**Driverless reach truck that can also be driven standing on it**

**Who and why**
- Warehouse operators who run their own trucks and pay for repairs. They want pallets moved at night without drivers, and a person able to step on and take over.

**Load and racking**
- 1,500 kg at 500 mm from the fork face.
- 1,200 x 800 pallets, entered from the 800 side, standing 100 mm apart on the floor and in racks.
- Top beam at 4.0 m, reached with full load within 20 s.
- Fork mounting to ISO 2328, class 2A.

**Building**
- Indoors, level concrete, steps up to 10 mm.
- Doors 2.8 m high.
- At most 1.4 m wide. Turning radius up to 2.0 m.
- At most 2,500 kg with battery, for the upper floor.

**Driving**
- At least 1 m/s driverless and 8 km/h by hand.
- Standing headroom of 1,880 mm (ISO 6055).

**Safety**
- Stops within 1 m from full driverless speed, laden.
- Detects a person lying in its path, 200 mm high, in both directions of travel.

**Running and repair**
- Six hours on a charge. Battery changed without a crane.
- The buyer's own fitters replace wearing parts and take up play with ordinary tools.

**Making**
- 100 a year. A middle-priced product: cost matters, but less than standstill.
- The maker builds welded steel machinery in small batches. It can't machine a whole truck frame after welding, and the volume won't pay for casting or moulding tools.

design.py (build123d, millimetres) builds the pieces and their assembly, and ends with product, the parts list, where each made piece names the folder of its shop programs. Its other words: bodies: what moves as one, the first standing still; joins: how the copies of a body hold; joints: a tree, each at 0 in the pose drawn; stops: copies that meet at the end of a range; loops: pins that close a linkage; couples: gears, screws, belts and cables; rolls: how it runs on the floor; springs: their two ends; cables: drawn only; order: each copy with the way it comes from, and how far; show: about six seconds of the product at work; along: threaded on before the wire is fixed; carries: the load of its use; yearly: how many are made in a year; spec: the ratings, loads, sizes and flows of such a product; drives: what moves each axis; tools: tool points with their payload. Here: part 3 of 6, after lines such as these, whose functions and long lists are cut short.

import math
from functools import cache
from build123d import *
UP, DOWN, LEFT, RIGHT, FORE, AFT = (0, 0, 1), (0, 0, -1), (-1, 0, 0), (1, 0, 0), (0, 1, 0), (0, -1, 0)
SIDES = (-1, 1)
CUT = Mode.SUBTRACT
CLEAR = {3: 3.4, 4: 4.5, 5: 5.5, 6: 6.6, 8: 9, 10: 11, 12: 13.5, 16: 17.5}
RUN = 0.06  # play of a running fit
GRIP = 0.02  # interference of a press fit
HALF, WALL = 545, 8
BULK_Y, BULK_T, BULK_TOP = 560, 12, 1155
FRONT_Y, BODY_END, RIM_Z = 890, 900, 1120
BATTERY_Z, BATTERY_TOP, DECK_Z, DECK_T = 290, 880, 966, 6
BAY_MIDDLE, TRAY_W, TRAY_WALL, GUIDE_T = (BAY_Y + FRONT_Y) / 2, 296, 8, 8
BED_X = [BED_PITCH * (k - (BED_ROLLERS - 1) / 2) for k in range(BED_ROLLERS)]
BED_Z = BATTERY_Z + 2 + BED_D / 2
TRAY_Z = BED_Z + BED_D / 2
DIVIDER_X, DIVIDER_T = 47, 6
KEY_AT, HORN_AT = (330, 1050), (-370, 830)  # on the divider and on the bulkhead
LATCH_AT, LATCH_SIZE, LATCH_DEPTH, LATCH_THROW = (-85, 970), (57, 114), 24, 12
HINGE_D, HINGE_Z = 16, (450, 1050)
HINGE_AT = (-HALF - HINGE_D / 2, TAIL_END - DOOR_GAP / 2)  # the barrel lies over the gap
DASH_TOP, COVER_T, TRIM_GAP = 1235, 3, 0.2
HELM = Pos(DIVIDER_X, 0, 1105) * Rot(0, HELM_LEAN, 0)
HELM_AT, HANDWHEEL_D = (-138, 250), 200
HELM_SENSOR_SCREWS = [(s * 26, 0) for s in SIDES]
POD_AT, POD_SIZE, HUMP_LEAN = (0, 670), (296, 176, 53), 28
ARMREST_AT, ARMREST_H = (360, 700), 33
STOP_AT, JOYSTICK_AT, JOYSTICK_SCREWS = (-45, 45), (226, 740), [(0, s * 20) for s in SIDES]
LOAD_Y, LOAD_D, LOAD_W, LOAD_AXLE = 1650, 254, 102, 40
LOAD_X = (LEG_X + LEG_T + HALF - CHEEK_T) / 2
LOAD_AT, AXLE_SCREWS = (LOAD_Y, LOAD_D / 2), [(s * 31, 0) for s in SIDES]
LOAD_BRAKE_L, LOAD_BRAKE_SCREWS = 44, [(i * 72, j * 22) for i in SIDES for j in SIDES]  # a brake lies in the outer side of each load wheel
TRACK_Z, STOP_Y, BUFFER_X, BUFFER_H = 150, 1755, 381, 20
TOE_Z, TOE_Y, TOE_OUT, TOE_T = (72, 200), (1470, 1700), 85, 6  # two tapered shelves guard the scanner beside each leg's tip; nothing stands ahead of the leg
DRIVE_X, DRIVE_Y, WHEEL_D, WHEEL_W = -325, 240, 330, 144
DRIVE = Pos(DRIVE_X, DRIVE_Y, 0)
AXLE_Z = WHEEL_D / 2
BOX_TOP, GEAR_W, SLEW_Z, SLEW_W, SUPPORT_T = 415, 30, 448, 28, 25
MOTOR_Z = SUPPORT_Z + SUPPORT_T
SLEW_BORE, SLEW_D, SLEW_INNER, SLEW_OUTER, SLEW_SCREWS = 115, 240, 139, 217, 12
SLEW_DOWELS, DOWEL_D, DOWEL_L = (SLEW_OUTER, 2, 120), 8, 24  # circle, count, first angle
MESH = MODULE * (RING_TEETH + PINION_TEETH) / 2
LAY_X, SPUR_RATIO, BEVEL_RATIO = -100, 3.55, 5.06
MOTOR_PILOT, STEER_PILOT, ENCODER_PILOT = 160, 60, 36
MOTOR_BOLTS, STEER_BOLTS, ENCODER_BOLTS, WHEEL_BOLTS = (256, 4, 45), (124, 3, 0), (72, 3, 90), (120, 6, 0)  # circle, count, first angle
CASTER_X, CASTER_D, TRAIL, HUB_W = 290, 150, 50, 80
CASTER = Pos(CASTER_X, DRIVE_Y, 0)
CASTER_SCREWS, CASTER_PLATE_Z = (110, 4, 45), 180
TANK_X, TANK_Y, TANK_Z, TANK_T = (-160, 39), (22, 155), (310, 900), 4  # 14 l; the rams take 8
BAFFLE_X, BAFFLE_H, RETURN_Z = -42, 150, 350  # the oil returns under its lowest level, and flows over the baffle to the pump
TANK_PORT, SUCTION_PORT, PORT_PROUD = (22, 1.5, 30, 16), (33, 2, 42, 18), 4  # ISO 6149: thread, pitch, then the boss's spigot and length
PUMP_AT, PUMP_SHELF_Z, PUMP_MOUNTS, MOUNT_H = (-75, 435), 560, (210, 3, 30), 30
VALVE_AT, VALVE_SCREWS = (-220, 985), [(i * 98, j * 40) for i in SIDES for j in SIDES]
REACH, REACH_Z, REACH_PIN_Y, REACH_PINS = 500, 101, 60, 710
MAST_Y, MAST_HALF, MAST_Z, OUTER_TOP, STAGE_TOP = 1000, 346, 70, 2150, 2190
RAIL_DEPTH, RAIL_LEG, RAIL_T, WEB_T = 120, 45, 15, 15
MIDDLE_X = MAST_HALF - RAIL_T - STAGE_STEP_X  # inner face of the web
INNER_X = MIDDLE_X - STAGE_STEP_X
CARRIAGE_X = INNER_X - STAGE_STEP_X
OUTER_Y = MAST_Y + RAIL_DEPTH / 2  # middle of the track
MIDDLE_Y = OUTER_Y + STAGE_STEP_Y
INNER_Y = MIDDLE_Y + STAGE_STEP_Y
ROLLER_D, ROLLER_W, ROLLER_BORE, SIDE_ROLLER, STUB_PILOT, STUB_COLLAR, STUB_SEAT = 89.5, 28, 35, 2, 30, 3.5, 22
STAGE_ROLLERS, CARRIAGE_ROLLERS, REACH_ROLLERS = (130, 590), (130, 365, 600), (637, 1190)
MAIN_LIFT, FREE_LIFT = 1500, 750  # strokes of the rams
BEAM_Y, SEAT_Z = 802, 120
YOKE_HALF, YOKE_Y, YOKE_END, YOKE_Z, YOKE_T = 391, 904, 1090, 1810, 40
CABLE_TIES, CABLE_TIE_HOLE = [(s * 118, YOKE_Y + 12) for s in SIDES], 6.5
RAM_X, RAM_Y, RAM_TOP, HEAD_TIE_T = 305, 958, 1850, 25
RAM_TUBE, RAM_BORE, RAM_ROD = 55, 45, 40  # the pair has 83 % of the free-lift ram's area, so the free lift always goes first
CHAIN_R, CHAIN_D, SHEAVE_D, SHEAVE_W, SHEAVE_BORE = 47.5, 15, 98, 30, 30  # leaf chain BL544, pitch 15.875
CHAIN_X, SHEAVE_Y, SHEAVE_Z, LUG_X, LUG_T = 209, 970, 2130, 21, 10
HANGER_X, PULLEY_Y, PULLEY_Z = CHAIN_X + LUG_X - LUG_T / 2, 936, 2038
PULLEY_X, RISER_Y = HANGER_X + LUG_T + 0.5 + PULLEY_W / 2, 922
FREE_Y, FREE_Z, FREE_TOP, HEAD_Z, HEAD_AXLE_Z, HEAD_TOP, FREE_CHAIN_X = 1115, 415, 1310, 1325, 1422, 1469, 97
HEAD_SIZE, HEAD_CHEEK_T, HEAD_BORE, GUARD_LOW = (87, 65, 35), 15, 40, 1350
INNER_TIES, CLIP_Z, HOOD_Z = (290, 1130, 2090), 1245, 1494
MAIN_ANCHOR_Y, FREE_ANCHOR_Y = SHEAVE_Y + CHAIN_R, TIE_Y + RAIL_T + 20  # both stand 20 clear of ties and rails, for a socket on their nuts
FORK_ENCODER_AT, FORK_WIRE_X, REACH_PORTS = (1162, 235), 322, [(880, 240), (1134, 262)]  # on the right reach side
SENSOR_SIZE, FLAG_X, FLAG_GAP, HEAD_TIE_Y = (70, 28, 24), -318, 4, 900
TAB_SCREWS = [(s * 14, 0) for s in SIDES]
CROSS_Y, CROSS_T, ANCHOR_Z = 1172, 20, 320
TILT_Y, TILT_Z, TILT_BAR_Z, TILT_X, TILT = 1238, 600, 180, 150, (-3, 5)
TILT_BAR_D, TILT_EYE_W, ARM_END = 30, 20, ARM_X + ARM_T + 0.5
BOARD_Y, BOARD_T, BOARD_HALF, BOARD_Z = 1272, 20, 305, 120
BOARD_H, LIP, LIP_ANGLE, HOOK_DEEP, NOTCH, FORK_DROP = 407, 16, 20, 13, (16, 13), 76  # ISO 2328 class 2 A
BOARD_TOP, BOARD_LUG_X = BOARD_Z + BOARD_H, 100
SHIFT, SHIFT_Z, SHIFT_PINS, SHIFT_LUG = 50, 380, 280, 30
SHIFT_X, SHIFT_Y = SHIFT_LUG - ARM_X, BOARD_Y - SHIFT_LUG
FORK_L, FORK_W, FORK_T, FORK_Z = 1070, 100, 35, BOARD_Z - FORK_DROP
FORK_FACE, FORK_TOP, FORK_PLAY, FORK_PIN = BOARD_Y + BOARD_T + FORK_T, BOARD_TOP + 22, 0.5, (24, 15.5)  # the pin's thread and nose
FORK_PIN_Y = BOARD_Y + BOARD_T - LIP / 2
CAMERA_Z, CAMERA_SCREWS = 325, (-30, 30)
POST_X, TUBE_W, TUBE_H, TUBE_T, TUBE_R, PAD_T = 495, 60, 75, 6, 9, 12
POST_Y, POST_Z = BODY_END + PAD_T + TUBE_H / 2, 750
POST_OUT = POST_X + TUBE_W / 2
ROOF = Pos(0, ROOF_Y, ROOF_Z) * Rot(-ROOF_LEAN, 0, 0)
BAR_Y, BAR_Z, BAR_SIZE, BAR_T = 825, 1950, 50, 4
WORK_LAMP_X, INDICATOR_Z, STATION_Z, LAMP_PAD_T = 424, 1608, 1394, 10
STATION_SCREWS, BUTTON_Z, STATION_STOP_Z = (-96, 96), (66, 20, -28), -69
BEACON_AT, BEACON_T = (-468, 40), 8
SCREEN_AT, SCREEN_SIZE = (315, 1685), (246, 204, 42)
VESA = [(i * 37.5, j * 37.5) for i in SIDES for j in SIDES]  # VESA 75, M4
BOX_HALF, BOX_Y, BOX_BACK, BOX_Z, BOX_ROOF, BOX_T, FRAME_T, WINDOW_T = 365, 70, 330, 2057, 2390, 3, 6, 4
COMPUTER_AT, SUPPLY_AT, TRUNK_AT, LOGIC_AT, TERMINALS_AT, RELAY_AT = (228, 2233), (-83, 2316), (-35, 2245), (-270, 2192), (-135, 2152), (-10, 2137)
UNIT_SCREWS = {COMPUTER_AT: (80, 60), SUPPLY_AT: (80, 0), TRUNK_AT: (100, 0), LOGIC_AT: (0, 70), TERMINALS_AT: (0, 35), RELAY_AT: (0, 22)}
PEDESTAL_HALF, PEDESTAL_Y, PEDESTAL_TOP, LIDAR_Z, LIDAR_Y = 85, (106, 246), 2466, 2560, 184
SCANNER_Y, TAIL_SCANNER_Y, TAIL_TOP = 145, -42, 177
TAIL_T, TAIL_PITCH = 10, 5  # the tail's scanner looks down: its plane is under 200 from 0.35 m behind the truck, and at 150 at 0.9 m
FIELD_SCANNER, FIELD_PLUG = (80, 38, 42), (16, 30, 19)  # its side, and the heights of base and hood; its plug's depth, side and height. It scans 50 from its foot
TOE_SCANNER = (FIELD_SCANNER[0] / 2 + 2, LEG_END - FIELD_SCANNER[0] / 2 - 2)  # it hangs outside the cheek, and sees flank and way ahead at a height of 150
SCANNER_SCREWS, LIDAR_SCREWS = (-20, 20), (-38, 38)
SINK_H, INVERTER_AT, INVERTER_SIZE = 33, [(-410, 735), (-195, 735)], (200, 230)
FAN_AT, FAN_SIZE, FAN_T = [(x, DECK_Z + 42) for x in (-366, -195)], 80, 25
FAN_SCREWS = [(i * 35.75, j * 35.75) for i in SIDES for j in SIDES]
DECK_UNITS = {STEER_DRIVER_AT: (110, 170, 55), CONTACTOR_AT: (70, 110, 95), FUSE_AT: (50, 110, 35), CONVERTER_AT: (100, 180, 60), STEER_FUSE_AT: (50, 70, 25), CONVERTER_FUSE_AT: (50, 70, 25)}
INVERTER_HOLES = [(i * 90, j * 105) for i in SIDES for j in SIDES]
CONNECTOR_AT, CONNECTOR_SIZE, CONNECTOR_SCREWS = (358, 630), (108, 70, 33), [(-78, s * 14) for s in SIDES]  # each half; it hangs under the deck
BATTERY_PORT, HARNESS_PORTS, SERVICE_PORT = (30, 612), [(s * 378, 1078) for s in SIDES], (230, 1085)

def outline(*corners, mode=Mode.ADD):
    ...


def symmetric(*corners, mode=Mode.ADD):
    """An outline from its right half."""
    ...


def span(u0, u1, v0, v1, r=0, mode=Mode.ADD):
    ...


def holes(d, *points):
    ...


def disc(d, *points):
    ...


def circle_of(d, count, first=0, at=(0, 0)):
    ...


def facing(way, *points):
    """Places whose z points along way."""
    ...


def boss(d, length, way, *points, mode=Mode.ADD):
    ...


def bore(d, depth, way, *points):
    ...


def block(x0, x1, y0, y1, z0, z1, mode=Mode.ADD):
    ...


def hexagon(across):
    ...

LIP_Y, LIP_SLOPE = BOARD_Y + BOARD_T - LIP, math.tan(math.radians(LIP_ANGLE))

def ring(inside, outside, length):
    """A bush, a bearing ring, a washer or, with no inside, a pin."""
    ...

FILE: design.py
@cache
def make_mast_roller():  # a combined bearing: the ring runs on a flange, and the small roller in its face on the web; drawn as one
    with BuildPart() as roller:
        with BuildSketch(Plane.XZ):
            r = ROLLER_D / 2
            outline((0, 0), (r - 1, 0), (r, 1), (r, ROLLER_W - 1), (r - 1, ROLLER_W), (31, ROLLER_W), (30, ROLLER_W - 1), (0, ROLLER_W - 1))
        revolve(axis=Axis.Z)
        boss(20, 20, RIGHT, (-10, 0, ROLLER_W + SIDE_ROLLER - 10))
        bore(ROLLER_BORE, STUB_SEAT + 0.5, UP, (0, 0))
    return roller.part


@cache
def make_fork():
    with BuildPart() as fork:
        with BuildSketch(Plane.YZ):
            back, tip, top, heel = BOARD_Y + BOARD_T, FORK_FACE + FORK_L, FORK_Z + FORK_T, BOARD_Y - 16
            upper, lower, jaw = LIP_Y - 0.5, LIP_Y - 1, HOOK_DEEP * LIP_SLOPE
            outline(
                (back, FORK_Z, 40), (tip - 520, FORK_Z), (tip, top - 14, 4), (tip, top - 4, 3), (tip - 40, top), (FORK_FACE, top, 22), (FORK_FACE, FORK_TOP, 20),
                (heel, FORK_TOP, 6), (heel, BOARD_TOP - HOOK_DEEP), (upper - jaw, BOARD_TOP - HOOK_DEEP), (upper, BOARD_TOP), (back, BOARD_TOP),
                (back, BOARD_Z - FORK_PLAY), (lower, BOARD_Z - FORK_PLAY), (lower - jaw, BOARD_Z - FORK_PLAY + HOOK_DEEP), (heel, BOARD_Z - FORK_PLAY + HOOK_DEEP), (heel, BOARD_Z - 22, 6), (back, BOARD_Z - 22),
            )
        extrude(amount=FORK_W / 2, both=True)
        bore(FORK_PIN[0], FORK_TOP - BOARD_TOP, DOWN, (0, FORK_PIN_Y, FORK_TOP))
    return fork.part


def make_fork_pin():  # its spring holds the nose in a notch until the knob is lifted; drawn as one
    nose, body, r = BOARD_TOP - FORK_TOP - NOTCH[1] + 2, FORK_PIN[0] / 2, FORK_PIN[1] / 2
    return port_part((0, nose), (r - 1, nose), (r, nose + 1), (r, -18), (body, -18), (body, 0), (body - 1.5, 0), (body - 1.5, 5), (4, 5), (4, 14), (8, 16), (8, 25, 3), (0, 25))


@cache
def shim_pack(wide, screw, t):
    """Its slot lets leaves be added or peeled off while the screw stays in."""
    with BuildPart() as shim:
        with BuildSketch():
            Rectangle(wide, 30)
            with Locations((-8, 0)):
                SlotCenterToCenter(16, screw + 1, mode=CUT)
        extrude(amount=t)
    return shim.part


def make_cable_tie():
    with BuildPart() as tie:
        with BuildSketch(Plane.YZ):
            symmetric((5, 0), (5, 9, 3), (2, 9), (2, 16))
            holes(5.2, (0, 4))
        extrude(amount=4, both=True)
        boss(CABLE_TIE_HOLE + 0.2, 8, DOWN, (0, 0))
    return tie.part


def make_swivel_seal():  # drawn free: its body is stretched over the stem's flange, and its lip is bent 2 against the housing
    return port_part((37.8, 0), (45, 0), (44, 9.5), (41.5, 10), (46, 14.7), (45.5, 15.5), (37.8, 11))


def make_swivel_cap():
    return port_part((44.9, -10), (46.5, -10), (46.5, 17, 5), (5, 17), (5, 21), (2.5, 23), (3.2, 27), (2, 29), (0, 29), (0, 15.5), (43, 15.5), (43, 0), (44.9, 0))


ANCHOR_EYE = 55


@cache
def chain_anchor(stud):
    with BuildPart() as anchor:
        block(-14, 14, -12, 12, 0, ANCHOR_EYE)
        chamfer(anchor.edges().filter_by(Axis.X).group_by(Axis.Z)[-1], 6)
        boss(16, stud, DOWN, (0, 0))
        for x in (-8, 2):
            block(x, x + 6, -12, 12, 28, ANCHOR_EYE, CUT)
        boss(7, 31, RIGHT, (-15.5, 0, 42))
    return anchor.part


HINGE_L, HINGE_PIN, HINGE_LIFT, HINGE_RING = 100, 9, 36, 1.5


def hinge_part(*profile, leaf=0):
    """The barrel lies on z = 0, along y; leaf is the side to which its leaf points."""
    with BuildPart() as half:
        with BuildSketch(Plane.XY.offset(HINGE_D / 2)):
            outline(*profile)
        revolve(axis=Axis((0, 0, HINGE_D / 2), FORE))
        if leaf:
            with BuildSketch():
                span(-leaf, leaf * 28, leaf * 2, leaf * 42, 1)
            extrude(amount=3)
    return half.part


def make_hinge_pintle():
    r, pin, tip = HINGE_D / 2, HINGE_PIN / 2, 0.15 * HINGE_PIN
    return hinge_part((0, -HINGE_L / 2), (r, -HINGE_L / 2, 0.36 * HINGE_D), (r, -HINGE_RING / 2), (pin, -HINGE_RING / 2), (pin, HINGE_LIFT - tip), (pin - tip, HINGE_LIFT), (0, HINGE_LIFT), leaf=-1)


def make_hinge_socket():
    r, hole = HINGE_D / 2, HINGE_PIN / 2 + 0.1
    return hinge_part((0, HINGE_LIFT + 1), (hole, HINGE_LIFT + 1), (hole, HINGE_RING / 2), (r, HINGE_RING / 2), (r, HINGE_L / 2, 0.36 * HINGE_D), (0, HINGE_L / 2), leaf=1)


def make_hinge_ring():
    r, hole, t = HINGE_D / 2, HINGE_PIN / 2 + 0.1, HINGE_RING / 2 - 0.02
    return hinge_part((hole, -t), (r, -t), (r, t), (hole, t))


BOLT_TOP = 1121 - LATCH_AT[1]


def make_latch_case():
    with BuildPart() as case:
        with BuildSketch(Plane.XZ):
            RectangleRounded(*LATCH_SIZE, 8)
        extrude(amount=1.5)
        with BuildSketch(Plane.XZ):
            RectangleRounded(LATCH_SIZE[0] - 7.4, LATCH_SIZE[1] - 7.4, 5)
        extrude(amount=-LATCH_DEPTH)
        with BuildSketch(Plane.YZ):
            outline((3, -54), (LATCH_DEPTH, -54), (LATCH_DEPTH, -44))
        extrude(amount=30, both=True, mode=CUT)
        block(-20, 20, -2, 8, -46, 42, CUT)  # finger pocket
        block(-7.1, 7.1, 11.9, 20.1, 18, 60, CUT)
        block(-10.1, 10.1, 11.9, 20.1, 30 - LATCH_THROW, 36, CUT)
        bore(6, 12, AFT, (0, LATCH_DEPTH, 0))
    return case.part


def make_latch_bolt():
    with BuildPart() as bolt:
        with BuildSketch(Plane.YZ):
            outline((12, 30), (20, 30), (20, 90), (34, 110), (34, BOLT_TOP - 11), (27, BOLT_TOP), (26, BOLT_TOP), (26, 113), (12, 93))
        extrude(amount=7, both=True)
        block(-10, 10, 12, 20, 30, 36)
    return bolt.part


# ---------------------------------------------------------------- wheels and drive unit, bought


# Wheels: diameter, width, hub length, bore, bearings' outside and width, hub, diameter under the tread, wall
LOAD_WHEEL, CASTER_WHEEL = (LOAD_D, LOAD_W, 107, LOAD_AXLE, 90, 23, 112, 214, 12), (CASTER_D, 50, 60, 20, 47, 14, 57, 130, 6)


def tyre(d, under, wide, edge, middle=0):
    with BuildPart() as part:
        with BuildSketch(Plane.XZ):
            outline((under / 2, middle - wide / 2), (d / 2, middle - wide / 2, edge), (d / 2, middle + wide / 2, edge), (under / 2, middle + wide / 2))
        revolve(axis=Axis.Z)
    return part.part


@cache
def wheel_tread(d, wide, hub, hole, seat, bearing, nave, rim, wall):
    return tyre(d, rim, wide, wall / 2, hub / 2)


@cache
def wheel_centre(d, wide, hub, hole, seat, bearing, nave, rim, wall):
    inside = rim / 2 - wall
    with BuildPart() as centre:
        with BuildSketch(Plane.XZ):
            half = [(seat / 2 - 2, bearing + 0.5), (seat / 2, bearing + 0.5), (seat / 2, 0.5), (nave / 2, 0.5), (nave / 2, (hub - wall) / 2), (inside, (hub - wall) / 2), (inside, (hub - wide) / 2), (rim / 2, (hub - wide) / 2)]
            outline(*half, *((u, hub - v) for u, v in reversed(half)))
        revolve(axis=Axis.Z)
        with Locations((0, 0, hub / 2)):
            with PolarLocations((inside + nave / 2) / 2, 6):
                Box(inside - nave / 2 + 2, 0.8 * wall, 0.7 * wide)
    return centre.part


@cache
def wheel_bearings(d, wide, hub, hole, seat, bearing, nave, rim, wall):  # both bearings and their spacer are drawn as one
    with BuildPart() as bearings:
        with BuildSketch(Plane.XZ):
            inner, outer = hole / 2 + 2.5, seat / 2 - 2.5
            half = [(hole / 2, 0), (inner, 0), (inner, 1.5), (outer, 1.5), (outer, 0.8), (seat / 2, 0.8), (seat / 2, bearing + 0.2), (outer, bearing + 0.2), (outer, bearing - 0.5), (inner, bearing - 0.5)]
            outline(*half, *((u, hub - v) for u, v in reversed(half)))
        revolve(axis=Axis.Z)
    return bearings.part


NAVE_D, WHEEL_INSIDE = LOAD_WHEEL[6], LOAD_WHEEL[7] - 2 * LOAD_WHEEL[8]


@cache
def make_load_wheel_centre():  # it has no ribs on the brake's side
    with BuildPart() as centre:
        add(wheel_centre(*LOAD_WHEEL))
        with Locations((0, 0, (LOAD_WHEEL[2] + LOAD_WHEEL[8]) / 2)):
            add(ring(NAVE_D, WHEEL_INSIDE, LOAD_BRAKE_L), mode=CUT)
    return centre.part


@cache
def make_load_brake():  # its magnet is screwed to the cheek, and its discs are splined to the wheel's nave; drawn as one
    with BuildPart() as brake:
        with BuildSketch(Plane.XZ):
            inner, outer = NAVE_D / 2 + 0.2, WHEEL_INSIDE / 2 - 2
            outline((inner, -LOAD_BRAKE_L), (outer, -LOAD_BRAKE_L), (outer, -1), (outer - 1, 0), (inner, 0))
        revolve(axis=Axis.Z)
        bore(8, 14, DOWN, *LOAD_BRAKE_SCREWS)
    return brake.part


RIM_D = 268


def make_drive_rim():
    with BuildPart() as rim:
        with BuildSketch(Plane.XZ):
            w, r = WHEEL_W / 2, RIM_D / 2
            outline((35, 5), (r - 10, 5, 8), (r - 10, -w), (r, -w), (r, w), (r - 10, w), (r - 10, 20, 8), (35, 20))
        revolve(axis=Axis.Z)
        bore(CLEAR[12], 30, UP, *circle_of(*WHEEL_BOLTS))
    return rim.part

def make_gearbox_case():
    with BuildPart() as case:
        with BuildSketch(Plane.XY.offset(345)):
            disc(172, (0, 0), (LAY_X, 0))
            span(LAY_X, 0, -86, 86)
        extrude(amount=BOX_TOP - 345)
        with BuildSketch(Plane.YZ.offset(-145)):
            outline((-85, AXLE_Z - 85, 84), (85, AXLE_Z - 85, 84), (85, 215, 60), (52, 290, 60), (68, 346), (-68, 346), (-52, 290, 60), (-85, 215, 60))
        extrude(amount=67)
        boss(104, 62, RIGHT, (-78, 0, AXLE_Z))
        boss(100 - RUN, 5, UP, (0, 0, BOX_TOP))  # spigot in the ring gear
        bore(162, 30, UP, (LAY_X, 0, 357))  # oil space of the helical pair
        bore(50, 70, DOWN, (0, 0, BOX_TOP + 5))
        bore(30.1, 140, DOWN, (LAY_X, 0, 358))
        bore(156, 48, RIGHT, (-135, 0, AXLE_Z))  # and of the bevel pair
        bore(50.1, 75, RIGHT, (-90, 0, AXLE_Z))
        bore(8, 22, DOWN, *((x, y, BOX_TOP) for x, y in circle_of(SLEW_INNER, SLEW_SCREWS)))
    return case.part


def make_gearbox_axle():
    with BuildPart() as axle:
        with BuildSketch(Plane.XZ):
            outline((0, -134.9), (72, -134.9), (72, -115.5), (45, -115.5), (45, -122), (25, -122), (25, -15.9), (75, -15.9), (75, 5), (35 - RUN / 2, 5), (35 - RUN / 2, 16), (0, 16))
        revolve(axis=Axis.Z)
        bore(12, 21, DOWN, *((x, y, 5) for x, y in circle_of(*WHEEL_BOLTS)))
    return axle.part


def make_gearbox_layshaft():
    with BuildPart() as shaft:
        with BuildSketch(Plane.XZ):
            outline((0, 212), (12, 212), (15, 236), (15, 357.1), (77.7, 357.1), (77.7, 386.9), (0, 386.9))
        revolve(axis=Axis.Z)
    return shaft.part


def make_gearbox_pinion():
    with BuildPart() as pinion:
        with BuildSketch(Plane.XZ):
            outline((0, 357.1), (22, 357.1), (22, 388), (24.95, 388), (24.95, 440), (12.5, 440), (12.5, 400), (0, 400))
        revolve(axis=Axis.Z)
    return pinion.part


SLEW_PITCH, SLEW_RACE = 89, 8


def make_slewing_outer():
    with BuildPart() as part:
        with BuildSketch(Plane.XZ):
            p, middle = SLEW_PITCH + 0.1, SLEW_W / 2
            rim = SLEW_D / 2
            outline((p, 0), (rim, 0), (rim, SLEW_W - 1), (rim - 1, SLEW_W), (p, SLEW_W), (p, middle + SLEW_RACE), (p + SLEW_RACE, middle), (p, middle - SLEW_RACE))
        revolve(axis=Axis.Z)
        bore(CLEAR[8], SLEW_W, UP, *circle_of(SLEW_OUTER, SLEW_SCREWS, 15))
        bore(14, 9, UP, *circle_of(SLEW_OUTER, SLEW_SCREWS, 15))
        bore(DOWEL_D + 0.02, SLEW_W, UP, *circle_of(*SLEW_DOWELS))
    return part.part


def make_slewing_inner():
    with BuildPart() as part:
        with BuildSketch(Plane.XZ):
            p, middle = SLEW_PITCH, SLEW_W / 2
            outline((SLEW_BORE / 2, 0), (p, 0), (p, middle - SLEW_RACE), (p + SLEW_RACE, middle), (p, middle + SLEW_RACE), (p, SLEW_W - 1), (SLEW_BORE / 2, SLEW_W - 1))
        revolve(axis=Axis.Z)
        bore(CLEAR[8], SLEW_W, UP, *circle_of(SLEW_INNER, SLEW_SCREWS))
        bore(14, 9, DOWN, *((x, y, SLEW_W) for x, y in circle_of(SLEW_INNER, SLEW_SCREWS)))
    return part.part


MOTOR_D, MOTOR_L, SHIELD_L, BRAKE_D, BRAKE_L = 184, 270, 60, 188, 72


def make_traction_stator():
    with BuildPart() as stator:
        with BuildSketch():
            Circle(MOTOR_D / 2)
            with PolarLocations(MOTOR_BOLTS[0] / 2 - 20, MOTOR_BOLTS[1], MOTOR_BOLTS[2]):
                SlotOverall(72, 32)
            holes(CLEAR[12], *circle_of(*MOTOR_BOLTS))
        extrude(amount=18)
        boss(MOTOR_D, MOTOR_L, UP, (0, 0))
        boss(MOTOR_PILOT - RUN, 8, DOWN, (0, 0))
        block(-45, 45, -MOTOR_D / 2 - 22, -70, 190, 240)
        boss(10, 18, AFT, *((x, -MOTOR_D / 2 - 22, 215) for x in (-28, 0, 28)))  # U, V, W
        bore(111, MOTOR_L - 30, UP, (0, 0, 30))
        bore(30.1, 40, UP, (0, 0, -8))
    return stator.part


def end_shield(d, high):
    with BuildPart() as shield:
        boss(d, high, UP, (0, 0))
        with BuildSketch(Plane.XY.offset(12)):
            with PolarLocations(d / 2, 16):
                Rectangle(24, 14)
        extrude(amount=high - 24, mode=CUT)
    return shield.part


def make_traction_shield():
    with BuildPart() as shield:
        add(end_shield(MOTOR_D + 6, SHIELD_L))
        bore(111, SHIELD_L - 20, UP, (0, 0))
        bore(30.1, SHIELD_L, UP, (0, 0))
    return shield.part


def make_traction_rotor():
    with BuildPart() as rotor:
        with BuildSketch(Plane.XZ):
            foot, top = 401 - MOTOR_Z, MOTOR_L + SHIELD_L
            outline((0, foot), (12.5, foot), (12.5, 440 - MOTOR_Z), (15, 440 - MOTOR_Z), (15, 30.1), (22, 30.1), (22, 60), (55, 60), (55, 250), (22, 250), (22, top - 20.1), (15, top - 20.1), (15, top), (12.5, top), (12.5, top + BRAKE_L + 20), (0, top + BRAKE_L + 20))
        revolve(axis=Axis.Z)
    return rotor.part


def make_brake_body():
    with BuildPart() as brake:
        with BuildSketch(Plane.XZ):
            r = BRAKE_D / 2
            outline((r - 16, 0), (r, 0), (r, 22), (r - 2, 22), (r - 2, 23), (r, 23), (r, BRAKE_L), (22, BRAKE_L), (22, 10.3), (r - 16, 10.3))
        revolve(axis=Axis.Z)
    return brake.part


def make_brake_disc():
    with BuildPart() as brake:
        with BuildSketch(Plane.XZ):
            outline((12.5, 0.1), (BRAKE_D / 2 - 19, 0.1), (BRAKE_D / 2 - 19, 10.1), (21, 10.1), (21, 25), (12.5, 25))
        revolve(axis=Axis.Z)
    return brake.part


def make_traction_encoder():
    with BuildPart() as encoder:
        boss(70, 28, UP, (0, 0))
        for way in (FORE, LEFT):  # a plug for the inverter, and one for the safety controller
            boss(12, 45, way, (0, 0, 14))
        bore(25.4, 22, UP, (0, 0))
    return encoder.part


PINION_Z, ENCODER_PINION_Z = BOX_TOP - 1, BOX_TOP + 12
STEER_NOSE, STEER_JOURNAL = MOTOR_Z - PINION_Z - GEAR_W - 5, 25


def make_steering_motor():  # its nose carries the output bearing down to the pinion
    with BuildPart() as motor:
        with BuildSketch(Plane.XZ):
            nose, hole = (STEER_PILOT - RUN) / 2, STEER_JOURNAL / 2 + 0.05
            outline((hole, -STEER_NOSE), (nose - 1, -STEER_NOSE), (nose, 1 - STEER_NOSE), (nose, 0), (50, 0), (50, 12), (39, 12), (39, 95), (54, 105), (54, 150), (52, 150), (52, 235), (54, 235), (54, 275, 5), (0, 275), (0, 60), (18.5, 60), (18.5, 40), (hole, 40))
        revolve(axis=Axis.Z)
        with BuildSketch():
            with PolarLocations(STEER_BOLTS[0] / 2 - 10, STEER_BOLTS[1]):
                SlotOverall(42, 22)
            holes(CLEAR[8], *circle_of(*STEER_BOLTS))
        extrude(amount=12)
        with BuildSketch(Plane.XY.offset(245)):
            with PolarLocations(54, 8):
                Rectangle(8, 24)
        extrude(amount=16, mode=CUT)
    return motor.part


def keyed_shaft(d, key, low, high, nose, journal, collar, screw):
    """The output of a geared motor or an encoder, with its key and a tapped end; the flange is at z = 0."""
    with BuildPart() as shaft:
        with BuildSketch(Plane.XZ):
            seat, r = d / 2 - RUN / 4, journal / 2
            outline((0, low + 0.5), (seat, low + 0.5), (seat, high), (r + 3, high), (r + 3, -nose - 0.1), (r, -nose - 0.1), (r, collar + 0.1), (r + 5, collar + 0.1), (r + 5, collar + 19.9), (0, collar + 19.9))
        revolve(axis=Axis.Z)
        block(0, d / 2 + 0.4 * key, 0.01 - key / 2, key / 2 - 0.01, low + 2, high - 2)
        bore(screw, 3 * screw, UP, (0, 0, low + 0.5))
    return shaft.part


def make_steering_shaft():
    return keyed_shaft(20, 6, PINION_Z - MOTOR_Z, PINION_Z + GEAR_W + 2 - MOTOR_Z, STEER_NOSE, STEER_JOURNAL, 40, 8)


def make_steering_encoder():
    with BuildPart() as encoder:
        with BuildSketch(Plane.XZ):
            pilot = (ENCODER_PILOT - RUN) / 2
            outline((6.05, -20), (pilot, -20), (pilot, 0), (42, 0), (42, 5), (29, 5), (29, 62, 3), (0, 62), (0, 30), (12, 30), (12, 10), (6.05, 10))
        revolve(axis=Axis.Z)
        boss(14, 20, LEFT, (-20, 0, 48), (-20, 0, 26))  # a plug for the steering controller, and one for the safety controller
        bore(CLEAR[5], 5, UP, *circle_of(*ENCODER_BOLTS))
    return encoder.part


def make_encoder_shaft():
    return keyed_shaft(12, 4, ENCODER_PINION_Z - MOTOR_Z, ENCODER_PINION_Z + 15 - MOTOR_Z, 20, 12, 10, 4)


def make_handwheel():
    knob = port_part((0, 0), (8, 0), (8, 16), (17, 22, 5), (17, 48, 15), (0, 48))
    with BuildPart() as wheel:
        with BuildSketch(Plane.XZ):
            outline((7.53, 62), (19, 62), (19, 82), (30, 90), (30, 103, 6), (0, 103), (0, 93), (7.53, 93))
            span(HANDWHEEL_D / 2 - 22, HANDWHEEL_D / 2, 85, 109, 10)
        revolve(axis=Axis.Z)
        with BuildSketch(Plane.XY.offset(92)):
            with PolarLocations(55, 3, -58):
                Rectangle(66, 26)
        extrude(amount=9)
        with Locations((*circle_of(128, 1, -58)[0], 96)):
            add(knob)
        bore(5, 40, RIGHT, (-20, 0, 72))
    return wheel.part


def make_helm_sensor():
    with BuildPart() as sensor:
        with BuildSketch():
            SlotOverall(66, 40)
            holes(CLEAR[4], *HELM_SENSOR_SCREWS)
        extrude(amount=-5)
        boss(38, 26, DOWN, (0, 0))
        bore(22, 6, DOWN, (0, 0))
    return sensor.part


# ---------------------------------------------------------------- hydraulics, bought


def cylinder_barrel(tube, hole, rod, start, end, base, gland):
    """Along z. The piston runs from start + base to end - gland."""
    with BuildPart() as barrel:
        with BuildSketch(Plane.XZ):
            r = tube / 2
            outline((0, start), (r - 2, start), (r, start + 2), (r, end - 22), (r - 1, end - 21), (r, end - 20), (r, end - 2), (r - 2, end), (rod / 2 + 0.05, end), (rod / 2 + 0.05, end - gland), (hole / 2, end - gland), (hole / 2, start + base), (0, start + base))
        revolve(axis=Axis.Z)
    return barrel.part


def cylinder_rod(hole, rod, start, piston, end):
    with BuildPart() as part:
        boss(hole - 0.1, piston, UP, (0, 0, start))
        boss(rod, end - start, UP, (0, 0, start))
    return part.part


def eye(z, d, pin, wide, neck):
    """A cylinder's eye, its pin along x; the neck runs to z + neck."""
    with BuildPart() as part:
        with BuildSketch(Plane.YZ):
            disc(d, (0, z))
            span(-0.4 * d, 0.4 * d, z, z + neck)
            holes(pin, (0, z))
        extrude(amount=wide / 2, both=True)
    return part.part


def make_reach_barrel():
    with BuildPart() as barrel:
        add(cylinder_barrel(60, 50, 30, 29, REACH_PINS - 46, 22, REACH_PINS - 46 - 91 - REACH))
        add(eye(0, 50, 25.1, 30, 30))
        boss(24, 12, AFT, (0, -27, 62), (0, -27, 585))  # G3/8
    return barrel.part


def make_reach_rod():
    with BuildPart() as rod:
        add(cylinder_rod(50, 30, 51, 40, REACH_PINS - 29))
        add(eye(REACH_PINS, 50, 25.1, 30, -30))
    return rod.part


def make_main_barrel():
    with BuildPart() as barrel:
        add(cylinder_barrel(RAM_TUBE, RAM_BORE, RAM_ROD, 0, RAM_TOP - SEAT_Z, 40, RAM_TOP - SEAT_Z - 100 - MAIN_LIFT))
        bore(16, 28, UP, (0, 0))
    return barrel.part


def make_main_rod():
    with BuildPart() as rod:
        add(cylinder_rod(RAM_BORE, RAM_ROD, 40, 60, STAGE_TOP - SEAT_Z))
        bore(16, 32, DOWN, (0, 0, STAGE_TOP - SEAT_Z))
    return rod.part


def make_free_barrel():
    with BuildPart() as barrel:
        add(cylinder_barrel(80, 70, 60, 0, FREE_TOP - FREE_Z, 35, FREE_TOP - FREE_Z - 75 - FREE_LIFT))
        bore(16, 28, UP, (0, 0))
    return barrel.part


def make_free_rod():
    with BuildPart() as rod:
        add(cylinder_rod(70, 60, 35, 40, HEAD_Z - FREE_Z))
        bore(40, 820, UP, (0, 0, 60))  # the rod is a tube
        boss(20, 24, UP, (0, 0, HEAD_Z - FREE_Z))
    return rod.part


TILT_ARM = TILT_Z - TILT_BAR_Z
TILT_STROKE = [TILT_ARM * math.tan(math.radians(a)) for a in TILT]


def make_tilt_barrel():
    with BuildPart() as barrel:
        add(cylinder_barrel(50, 40, 25, -108, CROSS_T - 1, 12, CROSS_T - 1 + 108 - 12 - 25 - (TILT_STROKE[1] - TILT_STROKE[0])))
        with BuildSketch():
            RectangleRounded(50, 120, 8)
            holes(46, (0, 0))
            holes(12, *((0, s * 46) for s in SIDES))
        extrude(amount=-20)
    return barrel.part


def make_tilt_rod():
    with BuildPart() as rod:
        add(cylinder_rod(40, 25, -96 - TILT_STROKE[0], 25, TILT_Y - CROSS_Y - 23))
        add(eye(TILT_Y - CROSS_Y, 44, TILT_BAR_D + 0.05, TILT_EYE_W, -24))
        bore(8, 12, FORE, (0, -22, TILT_Y - CROSS_Y))
    return rod.part


def make_shift_barrel():
    with BuildPart() as barrel:
        add(cylinder_barrel(50, 40, 20, 22, SHIFT_PINS - SHIFT - 30, 16, SHIFT_PINS - SHIFT - 30 - 63 - 2 * SHIFT))
        add(eye(0, 30, 16.1, 20, 23))
        boss(18, 10, RIGHT, (22, 0, 48), (22, 0, 165))  # G1/4
    return barrel.part


def make_shift_rod():
    with BuildPart() as rod:
        add(cylinder_rod(40, 20, 38 + SHIFT, 25, SHIFT_PINS - 22))
        add(eye(SHIFT_PINS, 30, 16.1, 20, -23))
    return rod.part


def make_pump_motor():
    with BuildPart() as motor:
        with BuildSketch():
            Circle(85)
            with PolarLocations(PUMP_MOUNTS[0] / 2 - 18, PUMP_MOUNTS[1], PUMP_MOUNTS[2]):
                SlotOverall(72, 36)
            holes(CLEAR[8], *circle_of(*PUMP_MOUNTS))
        extrude(amount=12)
        boss(170, 255, UP, (0, 0))
        block(-104, -70, -42, 42, 190, 235)
        boss(10, 16, LEFT, *((-104, y, 212) for y in (-26, 0, 26)))  # U, V, W
    return motor.part


def make_pump_shield():
    return end_shield(176, 60)


def make_gear_pump():
    with BuildPart() as pump:
        with BuildSketch():
            RectangleRounded(84, 90, 22)
        extrude(amount=-135)
        boss(44, 4, DOWN, (0, 0, -135))  # inlet G1
        boss(28, 8, RIGHT, (42, 0, -95))  # outlet G1/2
    return pump.part


def make_valve_block():
    with BuildPart() as valves:
        block(-110, 110, -70, 0, -52, 52)
        for x in (-66, -22, 22, 66):  # reach, lift, tilt, shift: two coils each
            boss(38, 58, AFT, (x, -70, -24), (x, -70, 24))
            boss(20, 10, DOWN, (x, -18, -52), (x, -48, -52))
        bore(CLEAR[8], 70, AFT, *((x, 0, z) for x, z in VALVE_SCREWS))
        bore(14, 14, RIGHT, (-110, -35, 0))  # gauge port of the lift line, ISO 6149
    return valves.part


def make_load_sensor():
    return port_part((0, -11), (7, -11), (7, 0), (11, 0), (11, 42, 2), (6, 42), (6, 54), (0, 54))


def port_part(*profile):
    """A round part with a threaded stud below z = 0."""
    with BuildPart() as part:
        with BuildSketch(Plane.XZ):
            outline(*profile)
        revolve(axis=Axis.Z)
    return part.part


def make_filler_cap():
    return port_part((0, -180), (2, -180), (2, -14), (11, -14), (11, 0), (16, 0), (16, 18), (25, 18), (25, 42, 5), (0, 42))


def make_return_filter():
    tube = RETURN_Z - TANK_Z[1] - PORT_PROUD
    return port_part((0, tube), (9, tube), (9, -14), (11, -14), (11, 0), (20, 0), (20, 8), (38, 8), (38, 48), (42, 48), (42, 58, 6), (0, 58))


def make_suction_fitting():
    return port_part((12, -18), (16.5, -18), (16.5, 0), (21, 0), (21, 12), (16, 12), (16, 16), (12, 16))


@cache
def make_tank_plug():
    with BuildPart() as plug:
        add(port_part((0, -14), (11, -14), (11, 0), (13.5, 0), (13.5, 5, 2), (0, 5)))
        with BuildSketch(Plane.XY.offset(5)):
            hexagon(10)
        extrude(amount=-7, mode=CUT)
    return plug.part


# ---------------------------------------------------------------- electrics, bought


def make_battery():
    with BuildPart() as battery:
        high, long = BATTERY_TOP - TRAY_Z, HALF - 2
        block(-long, long, -TRAY_W / 2, TRAY_W / 2, 0, high)
        block(TRAY_WALL - long, long - TRAY_WALL, TRAY_WALL - TRAY_W / 2, TRAY_W / 2 - TRAY_WALL, high - 20, high, CUT)
        chamfer([e for e in battery.edges().filter_by(Axis.Z) if e.length > 20], TRAY_WALL)  # leads the tray in between its guides
        with BuildSketch(Plane.XY.offset(high - 20)):  # 24 cells
            with GridLocations(88, 140, 12, 2):
                Rectangle(82, 132)
        extrude(amount=8)
        for x in (-long, long - TRAY_WALL):  # an eye at each end, for a hand or a hook
            with BuildSketch(Plane.YZ.offset(x)):
                symmetric((60, high), (60, high + 50, 20))
                with Locations((0, high + 19)):
                    SlotOverall(96, 30, mode=CUT)
            extrude(amount=TRAY_WALL)
    return battery.part


@cache
def make_fan():  # its rotor is drawn with the frame
    with BuildPart() as fan:
        with BuildSketch():
            RectangleRounded(FAN_SIZE, FAN_SIZE, 4)
            holes(FAN_SIZE - 4, (0, 0))
            holes(CLEAR[4], *FAN_SCREWS)
            disc(34, (0, 0))
            with PolarLocations(27, 7):
                Rectangle(24, 3)
        extrude(amount=FAN_T)
    return fan.part


def make_horn():
    return port_part((0, -10), (4, -10), (4, 0), (20, 0), (20, 16), (45, 22), (45, 32), (30, 34), (30, 38), (0, 40))


def make_key_switch():  # with its key
    with BuildPart() as switch:
        add(port_part((0, -66), (10, -66), (10, -16), (11, -16), (11, 0), (15, 0), (15, 6, 2), (8, 6), (8, 10), (0, 10)))
        with BuildSketch(Plane.YZ):
            symmetric((4, 10), (11, 16, 4), (11, 32, 8))
        extrude(amount=1.2, both=True)
    return switch.part


def make_battery_socket():
    with BuildPart() as socket:
        long, wide, high = CONNECTOR_SIZE
        block(-long, 0, -wide / 2, wide / 2, -high, 0)
        block(-25, 0, 5 - wide / 2, wide / 2 - 5, 5 - high, -5, CUT)
        bore(CLEAR[6], high, DOWN, *CONNECTOR_SCREWS)
    return socket.part


def make_battery_plug():
    with BuildPart() as plug:
        long, wide, high = CONNECTOR_SIZE
        block(0, long - 25, -wide / 2, wide / 2, -high, -1)
        block(-25, 0, 5 - GRIP - wide / 2, wide / 2 - 5 + GRIP, 5 - GRIP - high, GRIP - 5)
        block(20, 70, -8, 8, -high - 25, -high)  # handle
        block(27, 63, -8, 8, -high - 18, -high, CUT)
    return plug.part


def deck_unit(at, poles=SIDES, signals=True):
    with BuildPart() as unit:
        w, d, high = DECK_UNITS[at]
        with BuildSketch():
            RectangleRounded(w, d, 5)
            holes(CLEAR[6], *((s * (w / 2 - 12), s * (d / 2 - 8)) for s in SIDES))
        extrude(amount=4)
        with BuildSketch():
            RectangleRounded(w - 4, d - 34, 8)
        extrude(amount=high)
        boss(8, 16, UP, *((s * (w / 2 - 14), -d / 2 + 32, high) for s in poles))  # power terminals
        if signals:
            block(-14, 14, d / 2 - 42, d / 2 - 24, high, high + 12)  # keyed socket
    return unit.part


@cache
def make_inverter():
    with BuildPart() as unit:
        with BuildSketch():
            RectangleRounded(*INVERTER_SIZE, 8)
            holes(CLEAR[6], *INVERTER_HOLES)
        extrude(amount=11)
        with BuildSketch():
            RectangleRounded(160, 216, 12)
        extrude(amount=75)
        boss(16, 14, UP, *((x, -80, 75) for x in (-60, -30, 0, 30, 60)))  # U, V, W, B-, B+
        block(-35, 35, 60, 90, 75, 92)  # keyed socket
    return unit.part


def wall_unit(at, wide, high, deep):
    """A unit on the cabinet's back wall, which is at y = 0."""
    with BuildPart() as unit:
        block(-wide / 2, wide / 2, -deep, 0, -high / 2, high / 2)
        chamfer(unit.edges().filter_by(Axis.Y), 2)
        dx, dz = UNIT_SCREWS[at]
        bore(5, 10, AFT, *((s * dx, 0, s * dz) for s in SIDES))
    return unit.part


COMPUTER_DEEP = 145


def make_computer():
    with BuildPart() as computer:
        add(wall_unit(COMPUTER_AT, 222, 180, COMPUTER_DEEP))
        with BuildSketch(Plane.XY):
            with Locations((17, -COMPUTER_DEEP)):
                with GridLocations(17, 0, 11, 1):
                    Rectangle(9, 50)
        extrude(amount=90, both=True, mode=CUT)
        block(-111, -76, -COMPUTER_DEEP - 3, -20, -94, 94)  # the bezel at the plugs' end
    return computer.part


def make_data_plug():
    with BuildPart() as plug:
        with BuildSketch():
            RectangleRounded(16, 34, 4)
        extrude(amount=26)
    return plug.part


def make_power_supply():
    with BuildPart() as supply:
        add(wall_unit(SUPPLY_AT, 206, 48, 127))
        bore(9, 4, FORE, *((s * 72, -127, 15) for s in SIDES))
        bore(56, 2, UP, (55, -64, -24))  # the fan's grille
        with BuildSketch(Plane.XZ.offset(127)):  # vents
            with GridLocations(9, 10, 14, 4):
                Circle(2.5)
        extrude(amount=-2, mode=CUT)
    return supply.part


def make_trunking():
    with BuildPart() as trunk:
        add(wall_unit(TRUNK_AT, 250, 44, 70))
        with BuildSketch(Plane.XY):
            with Locations((0, -40)):
                with GridLocations(16, 0, 14, 1):
                    Rectangle(6, 44)
        extrude(amount=25, both=True, mode=CUT)
    return trunk.part


def make_safety_controller():
    with BuildPart() as logic:
        add(wall_unit(LOGIC_AT, 95, 184, 127))
        for z in (-66, -22, 22, 66):  # plug-in terminals
            block(47, 62, -118, -40, z - 12, z + 12)
    return logic.part


def make_terminal_strip():
    with BuildPart() as terminals:
        add(wall_unit(TERMINALS_AT, 46, 104, 55))
        with BuildSketch(Plane.XZ.offset(55)):
            with GridLocations(24, 12, 2, 8):
                Rectangle(10, 6)
        extrude(amount=-8, mode=CUT)
    return terminals.part


def make_network_switch():
    with BuildPart() as switch:
        add(wall_unit(RELAY_AT, 54, 74, 100))
        with BuildSketch(Plane.XZ.offset(100)):
            with GridLocations(22, 20, 2, 3):
                Rectangle(14, 12)
        extrude(amount=-10, mode=CUT)
    return switch.part


LIDAR_D = 100


def make_lidar_base():
    with BuildPart() as base:
        boss(LIDAR_D, 18, UP, (0, 0))
        bore(5, 10, UP, *((x, 0) for x in LIDAR_SCREWS))
    return base.part


def make_lidar_cap():
    return port_part((0, 0), (LIDAR_D / 2, 0), (LIDAR_D / 2, 16, 8), (0, 16))


@cache
def make_scanner_base():
    with BuildPart() as base:
        with BuildSketch():
            RectangleRounded(62, 60, 6)
        extrude(amount=46)
        with BuildSketch(Plane.XZ.offset(30)):  # status window
            span(-9, 9, 14, 40, 3)
        extrude(amount=-1.5, mode=CUT)
        bore(5, 12, UP, *((x, 0) for x in SCANNER_SCREWS))
    return base.part


@cache
def make_scanner_hood():
    return port_part((0, 0), (24, 0), (30, 34), (30, 39, 2), (0, 39))


def make_field_scanner_base():  # with its system plug, which fits either side
    with BuildPart() as base:
        with BuildSketch():
            RectangleRounded(FIELD_SCANNER[0], FIELD_SCANNER[0], 8)
        extrude(amount=FIELD_SCANNER[1])
        with BuildSketch(Plane.YZ.offset(FIELD_SCANNER[0] / 2)):
            with Locations((0, FIELD_PLUG[2])):
                RectangleRounded(FIELD_PLUG[1], FIELD_PLUG[1], 6)
        extrude(amount=FIELD_PLUG[0])
        bore(5, 12, UP, *((x, 0) for x in SCANNER_SCREWS))
    return base.part


@cache
def make_field_scanner_hood():
    high = FIELD_SCANNER[2]
    return port_part((0, 0), (29, 0), (37, high - 7), (37, high, 3), (0, high))


@cache
def make_aerial():
    return port_part((0, -12), (3, -12), (3, 0), (8, 0), (8, 14), (5, 22), (4, 138, 3), (0, 138))


@cache
def make_sonar():
    with BuildPart() as sonar:
        add(port_part((0, -45), (16, -45), (16, 0), (22, 0), (22, 14, 3), (13, 14), (13, 11), (0, 11)))
        with BuildSketch():  # an ear with the cap of the setting screw
            outline((8, -20), (43, -8, 8), (43, 8, 8), (8, 20))
        extrude(amount=6)
        boss(11, 10, UP, (32, 0))
    return sonar.part


def make_beacon_base():
    return port_part((0, -BEACON_T), (4, -BEACON_T), (4, 0), (30, 0), (30, 14), (0, 14))


def make_beacon_lens():
    return port_part((0, 0), (28, 0), (26, 58, 16), (0, 58))


@cache
def make_indicator_base():
    with BuildPart() as base:
        with BuildSketch():
            RectangleRounded(60, 84, 5)
        extrude(amount=10)
        boss(8, 8, DOWN, (0, 0))
    return base.part


@cache
def make_indicator_lens():
    with BuildPart() as lens:
        with BuildSketch():
            RectangleRounded(60, 84, 5)
        extrude(amount=38)
        fillet(lens.edges().group_by(Axis.Z)[-1], 3)
    return lens.part


STATION_DEEP = 54


@cache
def make_station_box():
    with BuildPart() as box:
        with BuildSketch():
            RectangleRounded(68, 212, 6)
        extrude(amount=STATION_DEEP)
        bore(CLEAR[4], STATION_DEEP, UP, *((0, z) for z in STATION_SCREWS))
        bore(10, STATION_DEEP, UP, *((0, z, 5) for z in STATION_SCREWS))
    return box.part


@cache
def make_station_button():
    return port_part((0, 0), (14, 0), (14, 4), (11, 4), (11, 10, 3), (0, 10))


@cache
def make_station_stop():
    return port_part((0, 0), (11, 0), (11, 12), (16, 12), (16, 24, 5), (0, 24))


@cache
def make_work_lamp():
    with BuildPart() as lamp:
        with BuildSketch(Plane.XZ):
            span(-42, 42, -102, -24, 14)
        extrude(amount=22, both=True)
        boss(14, 26, DOWN, (0, 0))
        boss(34, 10, DOWN, (0, 0))
        boss(8, 8, UP, (0, 0))
    return lamp.part


@cache
def make_work_lamp_lens():
    with BuildPart() as lens:
        with BuildSketch(Plane.XZ.offset(-22)):
            span(-36, 36, -96, -30, 10)
        extrude(amount=-4)
    return lens.part


SCREEN_GLASS = (186, 142)


def make_screen_case():
    with BuildPart() as case:
        with BuildSketch(Plane.XZ):
            RectangleRounded(*SCREEN_SIZE[:2], 6)
        extrude(amount=SCREEN_SIZE[2])
        with BuildSketch(Plane.XZ.offset(SCREEN_SIZE[2])):
            Rectangle(SCREEN_GLASS[0] + 3, SCREEN_GLASS[1] + 3)
        extrude(amount=-4, mode=CUT)
        bore(4, 10, AFT, *((x, 0, z) for x, z in VESA))
    return case.part


def make_screen_glass():
    with BuildPart() as glass:
        with BuildSketch(Plane.XZ.offset(SCREEN_SIZE[2] - 4)):
            Rectangle(*SCREEN_GLASS)
        extrude(amount=2)
    return glass.part


def make_dash_display():
    with BuildPart() as display:
        with BuildSketch():
            RectangleRounded(108, 30, 4)
        extrude(amount=8)
    return display.part


def make_stop_button():
    return port_part((0, -45), (10, -45), (10, -13), (11, -13), (11, 0), (14.75, 0), (14.75, 11), (10, 11), (10, 20), (20, 20), (20, 39, 10), (0, 39))


def make_joystick():
    with BuildPart() as stick:
        with BuildSketch(Plane.XZ):
            outline((0, 0), (27, 0), (27, 14), (10, 42), (5, 45), (5, 62), (10, 66), (10, 94, 7), (0, 94))
        revolve(axis=Axis.Z)
        bore(4, 10, UP, *JOYSTICK_SCREWS)
    return stick.part


def make_pedal_base():
    with BuildPart() as base:
        block(-30, 30, -60, 60, 0, 8)
        block(-30, 30, 42, 60, 0, 17)
        boss(6, 70, RIGHT, (-35, 51, 12))
        bore(6, 8, UP, *((0, s * 40) for s in SIDES))
    return base.part


def make_pedal_treadle():
    with BuildPart() as treadle:
        with BuildSketch(Plane.YZ):
            outline((-66, 13), (62, 3), (62, 23, 3), (-66, 23, 3))
        extrude(amount=35, both=True)
        block(-30.2, 30.2, -62, 62, 0, 19.5, CUT)
        bore(6.1, 70, RIGHT, (-35, 51, 12))
    return treadle.part


@cache
def make_wire_encoder():
    with BuildPart() as encoder:
        block(-24, 24, -4, 0, -26, 12)
        block(-68, 18, -52, 0, -78, -26)
        bore(18, 1.5, FORE, (-25, -52, -52))  # the drum's hub, between the cover's screws
        bore(9, 2, FORE, *((-25 + s * 32, -52, -52) for s in SIDES))
        bore(CLEAR[5], 4, AFT, *((x, 0, z) for x, z in TAB_SCREWS))
    return encoder.part


@cache
def sensor_case():
    with BuildPart() as case:
        with BuildSketch(Plane.XZ):
            RectangleRounded(*SENSOR_SIZE[:2], 9)
        extrude(amount=SENSOR_SIZE[2])
        bore(CLEAR[5], SENSOR_SIZE[2], AFT, *((x, 0, z) for x, z in TAB_SCREWS))
        bore(10, SENSOR_SIZE[2], AFT, *((x, -4, z) for x, z in TAB_SCREWS))
    return case.part


def make_pallet_camera():
    with BuildPart() as camera:
        with BuildSketch(Plane.XZ):
            RectangleRounded(124, 32, 12)
        extrude(amount=-28)
        bore(14, 2, AFT, *((x, 28, 0) for x in (-40, 0, 40)))
        bore(5, 12, FORE, *((x, 0, 0) for x in CAMERA_SCREWS))
    return camera.part


def make_service_plug():
    with BuildPart() as plug:
        with BuildSketch(Plane.XZ):
            outline((-8, 0), (8, 0), (22, -30, 4), (22, -62, 4), (-22, -62, 4), (-22, -30, 4))
        extrude(amount=9, both=True)
    return plug.part


# ---------------------------------------------------------------- places


def at_z(z, points, frame=Pos()):
    """Upright places at height z."""
    return [frame * Pos(x, y, z) for x, y in points]


def under_z(z, points, frame=Pos()):
    return [frame * place for place in facing(DOWN, *((x, y, z) for x, y in points))]


def at_y(way, y, points):
    return facing(way, *((x, y, z) for x, z in points))


def outward(x, points):
    """Places on both sides, left first, whose z points away from the middle; their y is up."""
    return [Location(Plane((s * x, y, z), x_dir=(0, s, 0), z_dir=(s, 0, 0))) for s in SIDES for y, z in points]


def along_y(x, y, z):
    """For a cylinder or section built along z that lies fore and aft, its -y up."""
    return Pos(x, y, z) * Rot(-90, 0, 0)


def rail_place(side, x, y):
    """For a rail whose back is at x."""
    return Pos(side * x, y, MAST_Z) * Rot(0, 0, side * 90)


STUBS = {
    "reach": [place * Rot(0, 0, 90) for place in outward(MAST_HALF + WEB_T, [(y, TRACK_Z) for y in REACH_ROLLERS])],
    "middle": outward(MIDDLE_X + WEB_T, [(OUTER_Y, z) for z in STAGE_ROLLERS]),
    "inner": outward(INNER_X + WEB_T, [(MIDDLE_Y, z) for z in STAGE_ROLLERS]),
    "carriage": outward(CARRIAGE_X + WEB_T, [(INNER_Y, z) for z in CARRIAGE_ROLLERS]),
}
ALL_STUBS = [place for places in STUBS.values() for place in places]
STAGES = ((MIDDLE_X + WEB_T, MIDDLE_Y), (INNER_X + WEB_T, INNER_Y))
# Left and right, each with its plate's thickness: anchors on ram shelf and ram clip, adjusters on yoke and carriage
ANCHORS = [(Pos(s * x, y, z), t) for x, y, z, t in ((CHAIN_X, MAIN_ANCHOR_Y, FREE_Z, 25), (FREE_CHAIN_X, FREE_ANCHOR_Y, CLIP_Z, 15)) for s in SIDES]
ADJUSTERS = [(Pos(s * x, y, z), t) for x, y, z, t in ((CHAIN_X, SHEAVE_Y - CHAIN_R, YOKE_Z, YOKE_T), (FREE_CHAIN_X, FREE_Y + CHAIN_R, ANCHOR_Z, 25)) for s in SIDES]
PULLEYS = outward(PULLEY_X, [(PULLEY_Y, PULLEY_Z)]) + facing(RIGHT, (0, FREE_Y, HEAD_AXLE_Z))
PULLEY_PINS = [place * Rot(180, 0, 0) for place in outward(HANGER_X, [(PULLEY_Y, PULLEY_Z)])]
HEAD_CHEEK_X = (HEAD_SIZE[0] - HEAD_CHEEK_T) / 2
FORK_ENCODER = Pos(MAST_HALF, *FORK_ENCODER_AT) * Rot(0, 0, -90)
BAR_ENDS = outward(ARM_END, [(TILT_Y, TILT_Z)]) + outward(ARM_END, [(TILT_Y, TILT_BAR_Z)])
BED = [along_y(x, BAY_MIDDLE, BED_Z) for x in BED_X]
FANS = at_y(AFT, FRONT_Y, FAN_AT)
KEY = facing(RIGHT, (DIVIDER_X + DIVIDER_T, *KEY_AT))[0]
LOAD_SENSOR = facing(LEFT, (VALVE_AT[0] - 110, BULK_Y - 35, VALVE_AT[1]))[0]
SHEAVES = outward(CHAIN_X, [(SHEAVE_Y, SHEAVE_Z)]) + outward(FREE_CHAIN_X, [(FREE_Y, HEAD_AXLE_Z)])
SHEAVE_PINS = [place * Rot(180, 0, 0) for place in outward(CHAIN_X - LUG_X - LUG_T / 2, [(SHEAVE_Y, SHEAVE_Z)])]
REACH_PIN_PLACES = facing(RIGHT, *((27.5, y, REACH_Z) for y in (REACH_PIN_Y, REACH_PIN_Y + REACH_PINS)))
SHIFT_PIN_PLACES = at_z(SHIFT_Z + 20.5, [(SHIFT_X, SHIFT_Y), (SHIFT_X + SHIFT_PINS, SHIFT_Y)])
WHEEL = facing(RIGHT, (DRIVE_X, DRIVE_Y, AXLE_Z))[0]
MOTOR, STEER_MOTOR, ENCODER = DRIVE * Pos(0, 0, MOTOR_Z), DRIVE * Pos(MESH, 0, MOTOR_Z), DRIVE * Pos(0, MESH, MOTOR_Z)
BRAKE = MOTOR * Pos(0, 0, MOTOR_L + SHIELD_L)
PUMP = Pos(*PUMP_AT, PUMP_SHELF_Z + MOUNT_H)

LOAD_WHEELS = outward(LOAD_X - LOAD_WHEEL[2] / 2, [LOAD_AT])
CASTER_AXLE = facing(RIGHT, (CASTER_X, DRIVE_Y - TRAIL, CASTER_D / 2))[0]
CASTER_WHEELS = [CASTER_AXLE * Pos(0, 0, s * 48.1 - CASTER_WHEEL[2] / 2) for s in SIDES]
LOWER_TAPER, UPPER_TAPER = CASTER * Pos(0, 0, CASTER_PLATE_Z + 3.25) * Rot(180, 0, 0), CASTER * Pos(0, 0, CASTER_PLATE_Z + 34)
COLUMN = HELM * Pos(*HELM_AT)
HINGES = [Location(Plane((HINGE_AT[0] + HINGE_D / 2, HINGE_AT[1], z), x_dir=AFT, z_dir=LEFT)) for z in HINGE_Z]
LATCH = Pos(LATCH_AT[0], 0, LATCH_AT[1])
POD, ARMREST = Pos(*POD_AT, DASH_TOP), Pos(*ARMREST_AT, DASH_TOP)
STATIONS = outward(POST_OUT, [(POST_Y, STATION_Z)])
INDICATORS = outward(POST_OUT + LAMP_PAD_T, [(POST_Y, INDICATOR_Z)])
WORK_LAMPS = at_z(BAR_Z - BAR_SIZE / 2 - LAMP_PAD_T, [(s * WORK_LAMP_X, BAR_Y) for s in SIDES])
BEACON = ROOF * Pos(*BEACON_AT, -TUBE_H / 2)
SCREEN = Pos(SCREEN_AT[0], BODY_END, SCREEN_AT[1])
TOES = [Pos(s * HALF, 0, z + TOE_T / 2) * Rot(0, turn, 0) for s, turn in zip(SIDES, (180, 0)) for z in TOE_Z]
TAIL_CRADLE = Pos(0, -TAIL_T, TAIL_TOP) * Rot(TAIL_PITCH, 0, 0) * Pos(0, TAIL_SCANNER_Y + TAIL_T, 0)
SCANNER = Pos(0, SCANNER_Y, PEDESTAL_TOP + BOX_T)
FIELD_SCANNERS = [TAIL_CRADLE * Pos(0, 0, BOX_T), *(Location(Plane((s * (HALF + TOE_SCANNER[0]), TOE_SCANNER[1], TOE_Z[1]), x_dir=AFT, z_dir=DOWN)) for s in SIDES)]
SCANNER_SEATS = [seat for place, t in zip([SCANNER, *FIELD_SCANNERS], (2 * BOX_T, BOX_T, TOE_T, TOE_T)) for seat in under_z(-t, [(x, 0) for x in SCANNER_SCREWS], place)]
LIDAR = Pos(0, LIDAR_Y, LIDAR_Z)
PLUGS = [(COMPUTER_AT[0] - 111, BOX_BACK - 115, z) for z in (2268, 2218, 2180)]
on_back = lambda at: Pos(at[0], BOX_BACK - BOX_T, at[1])
SERVICE_PLUG = (82, SERVICE_PORT[0], 1062)
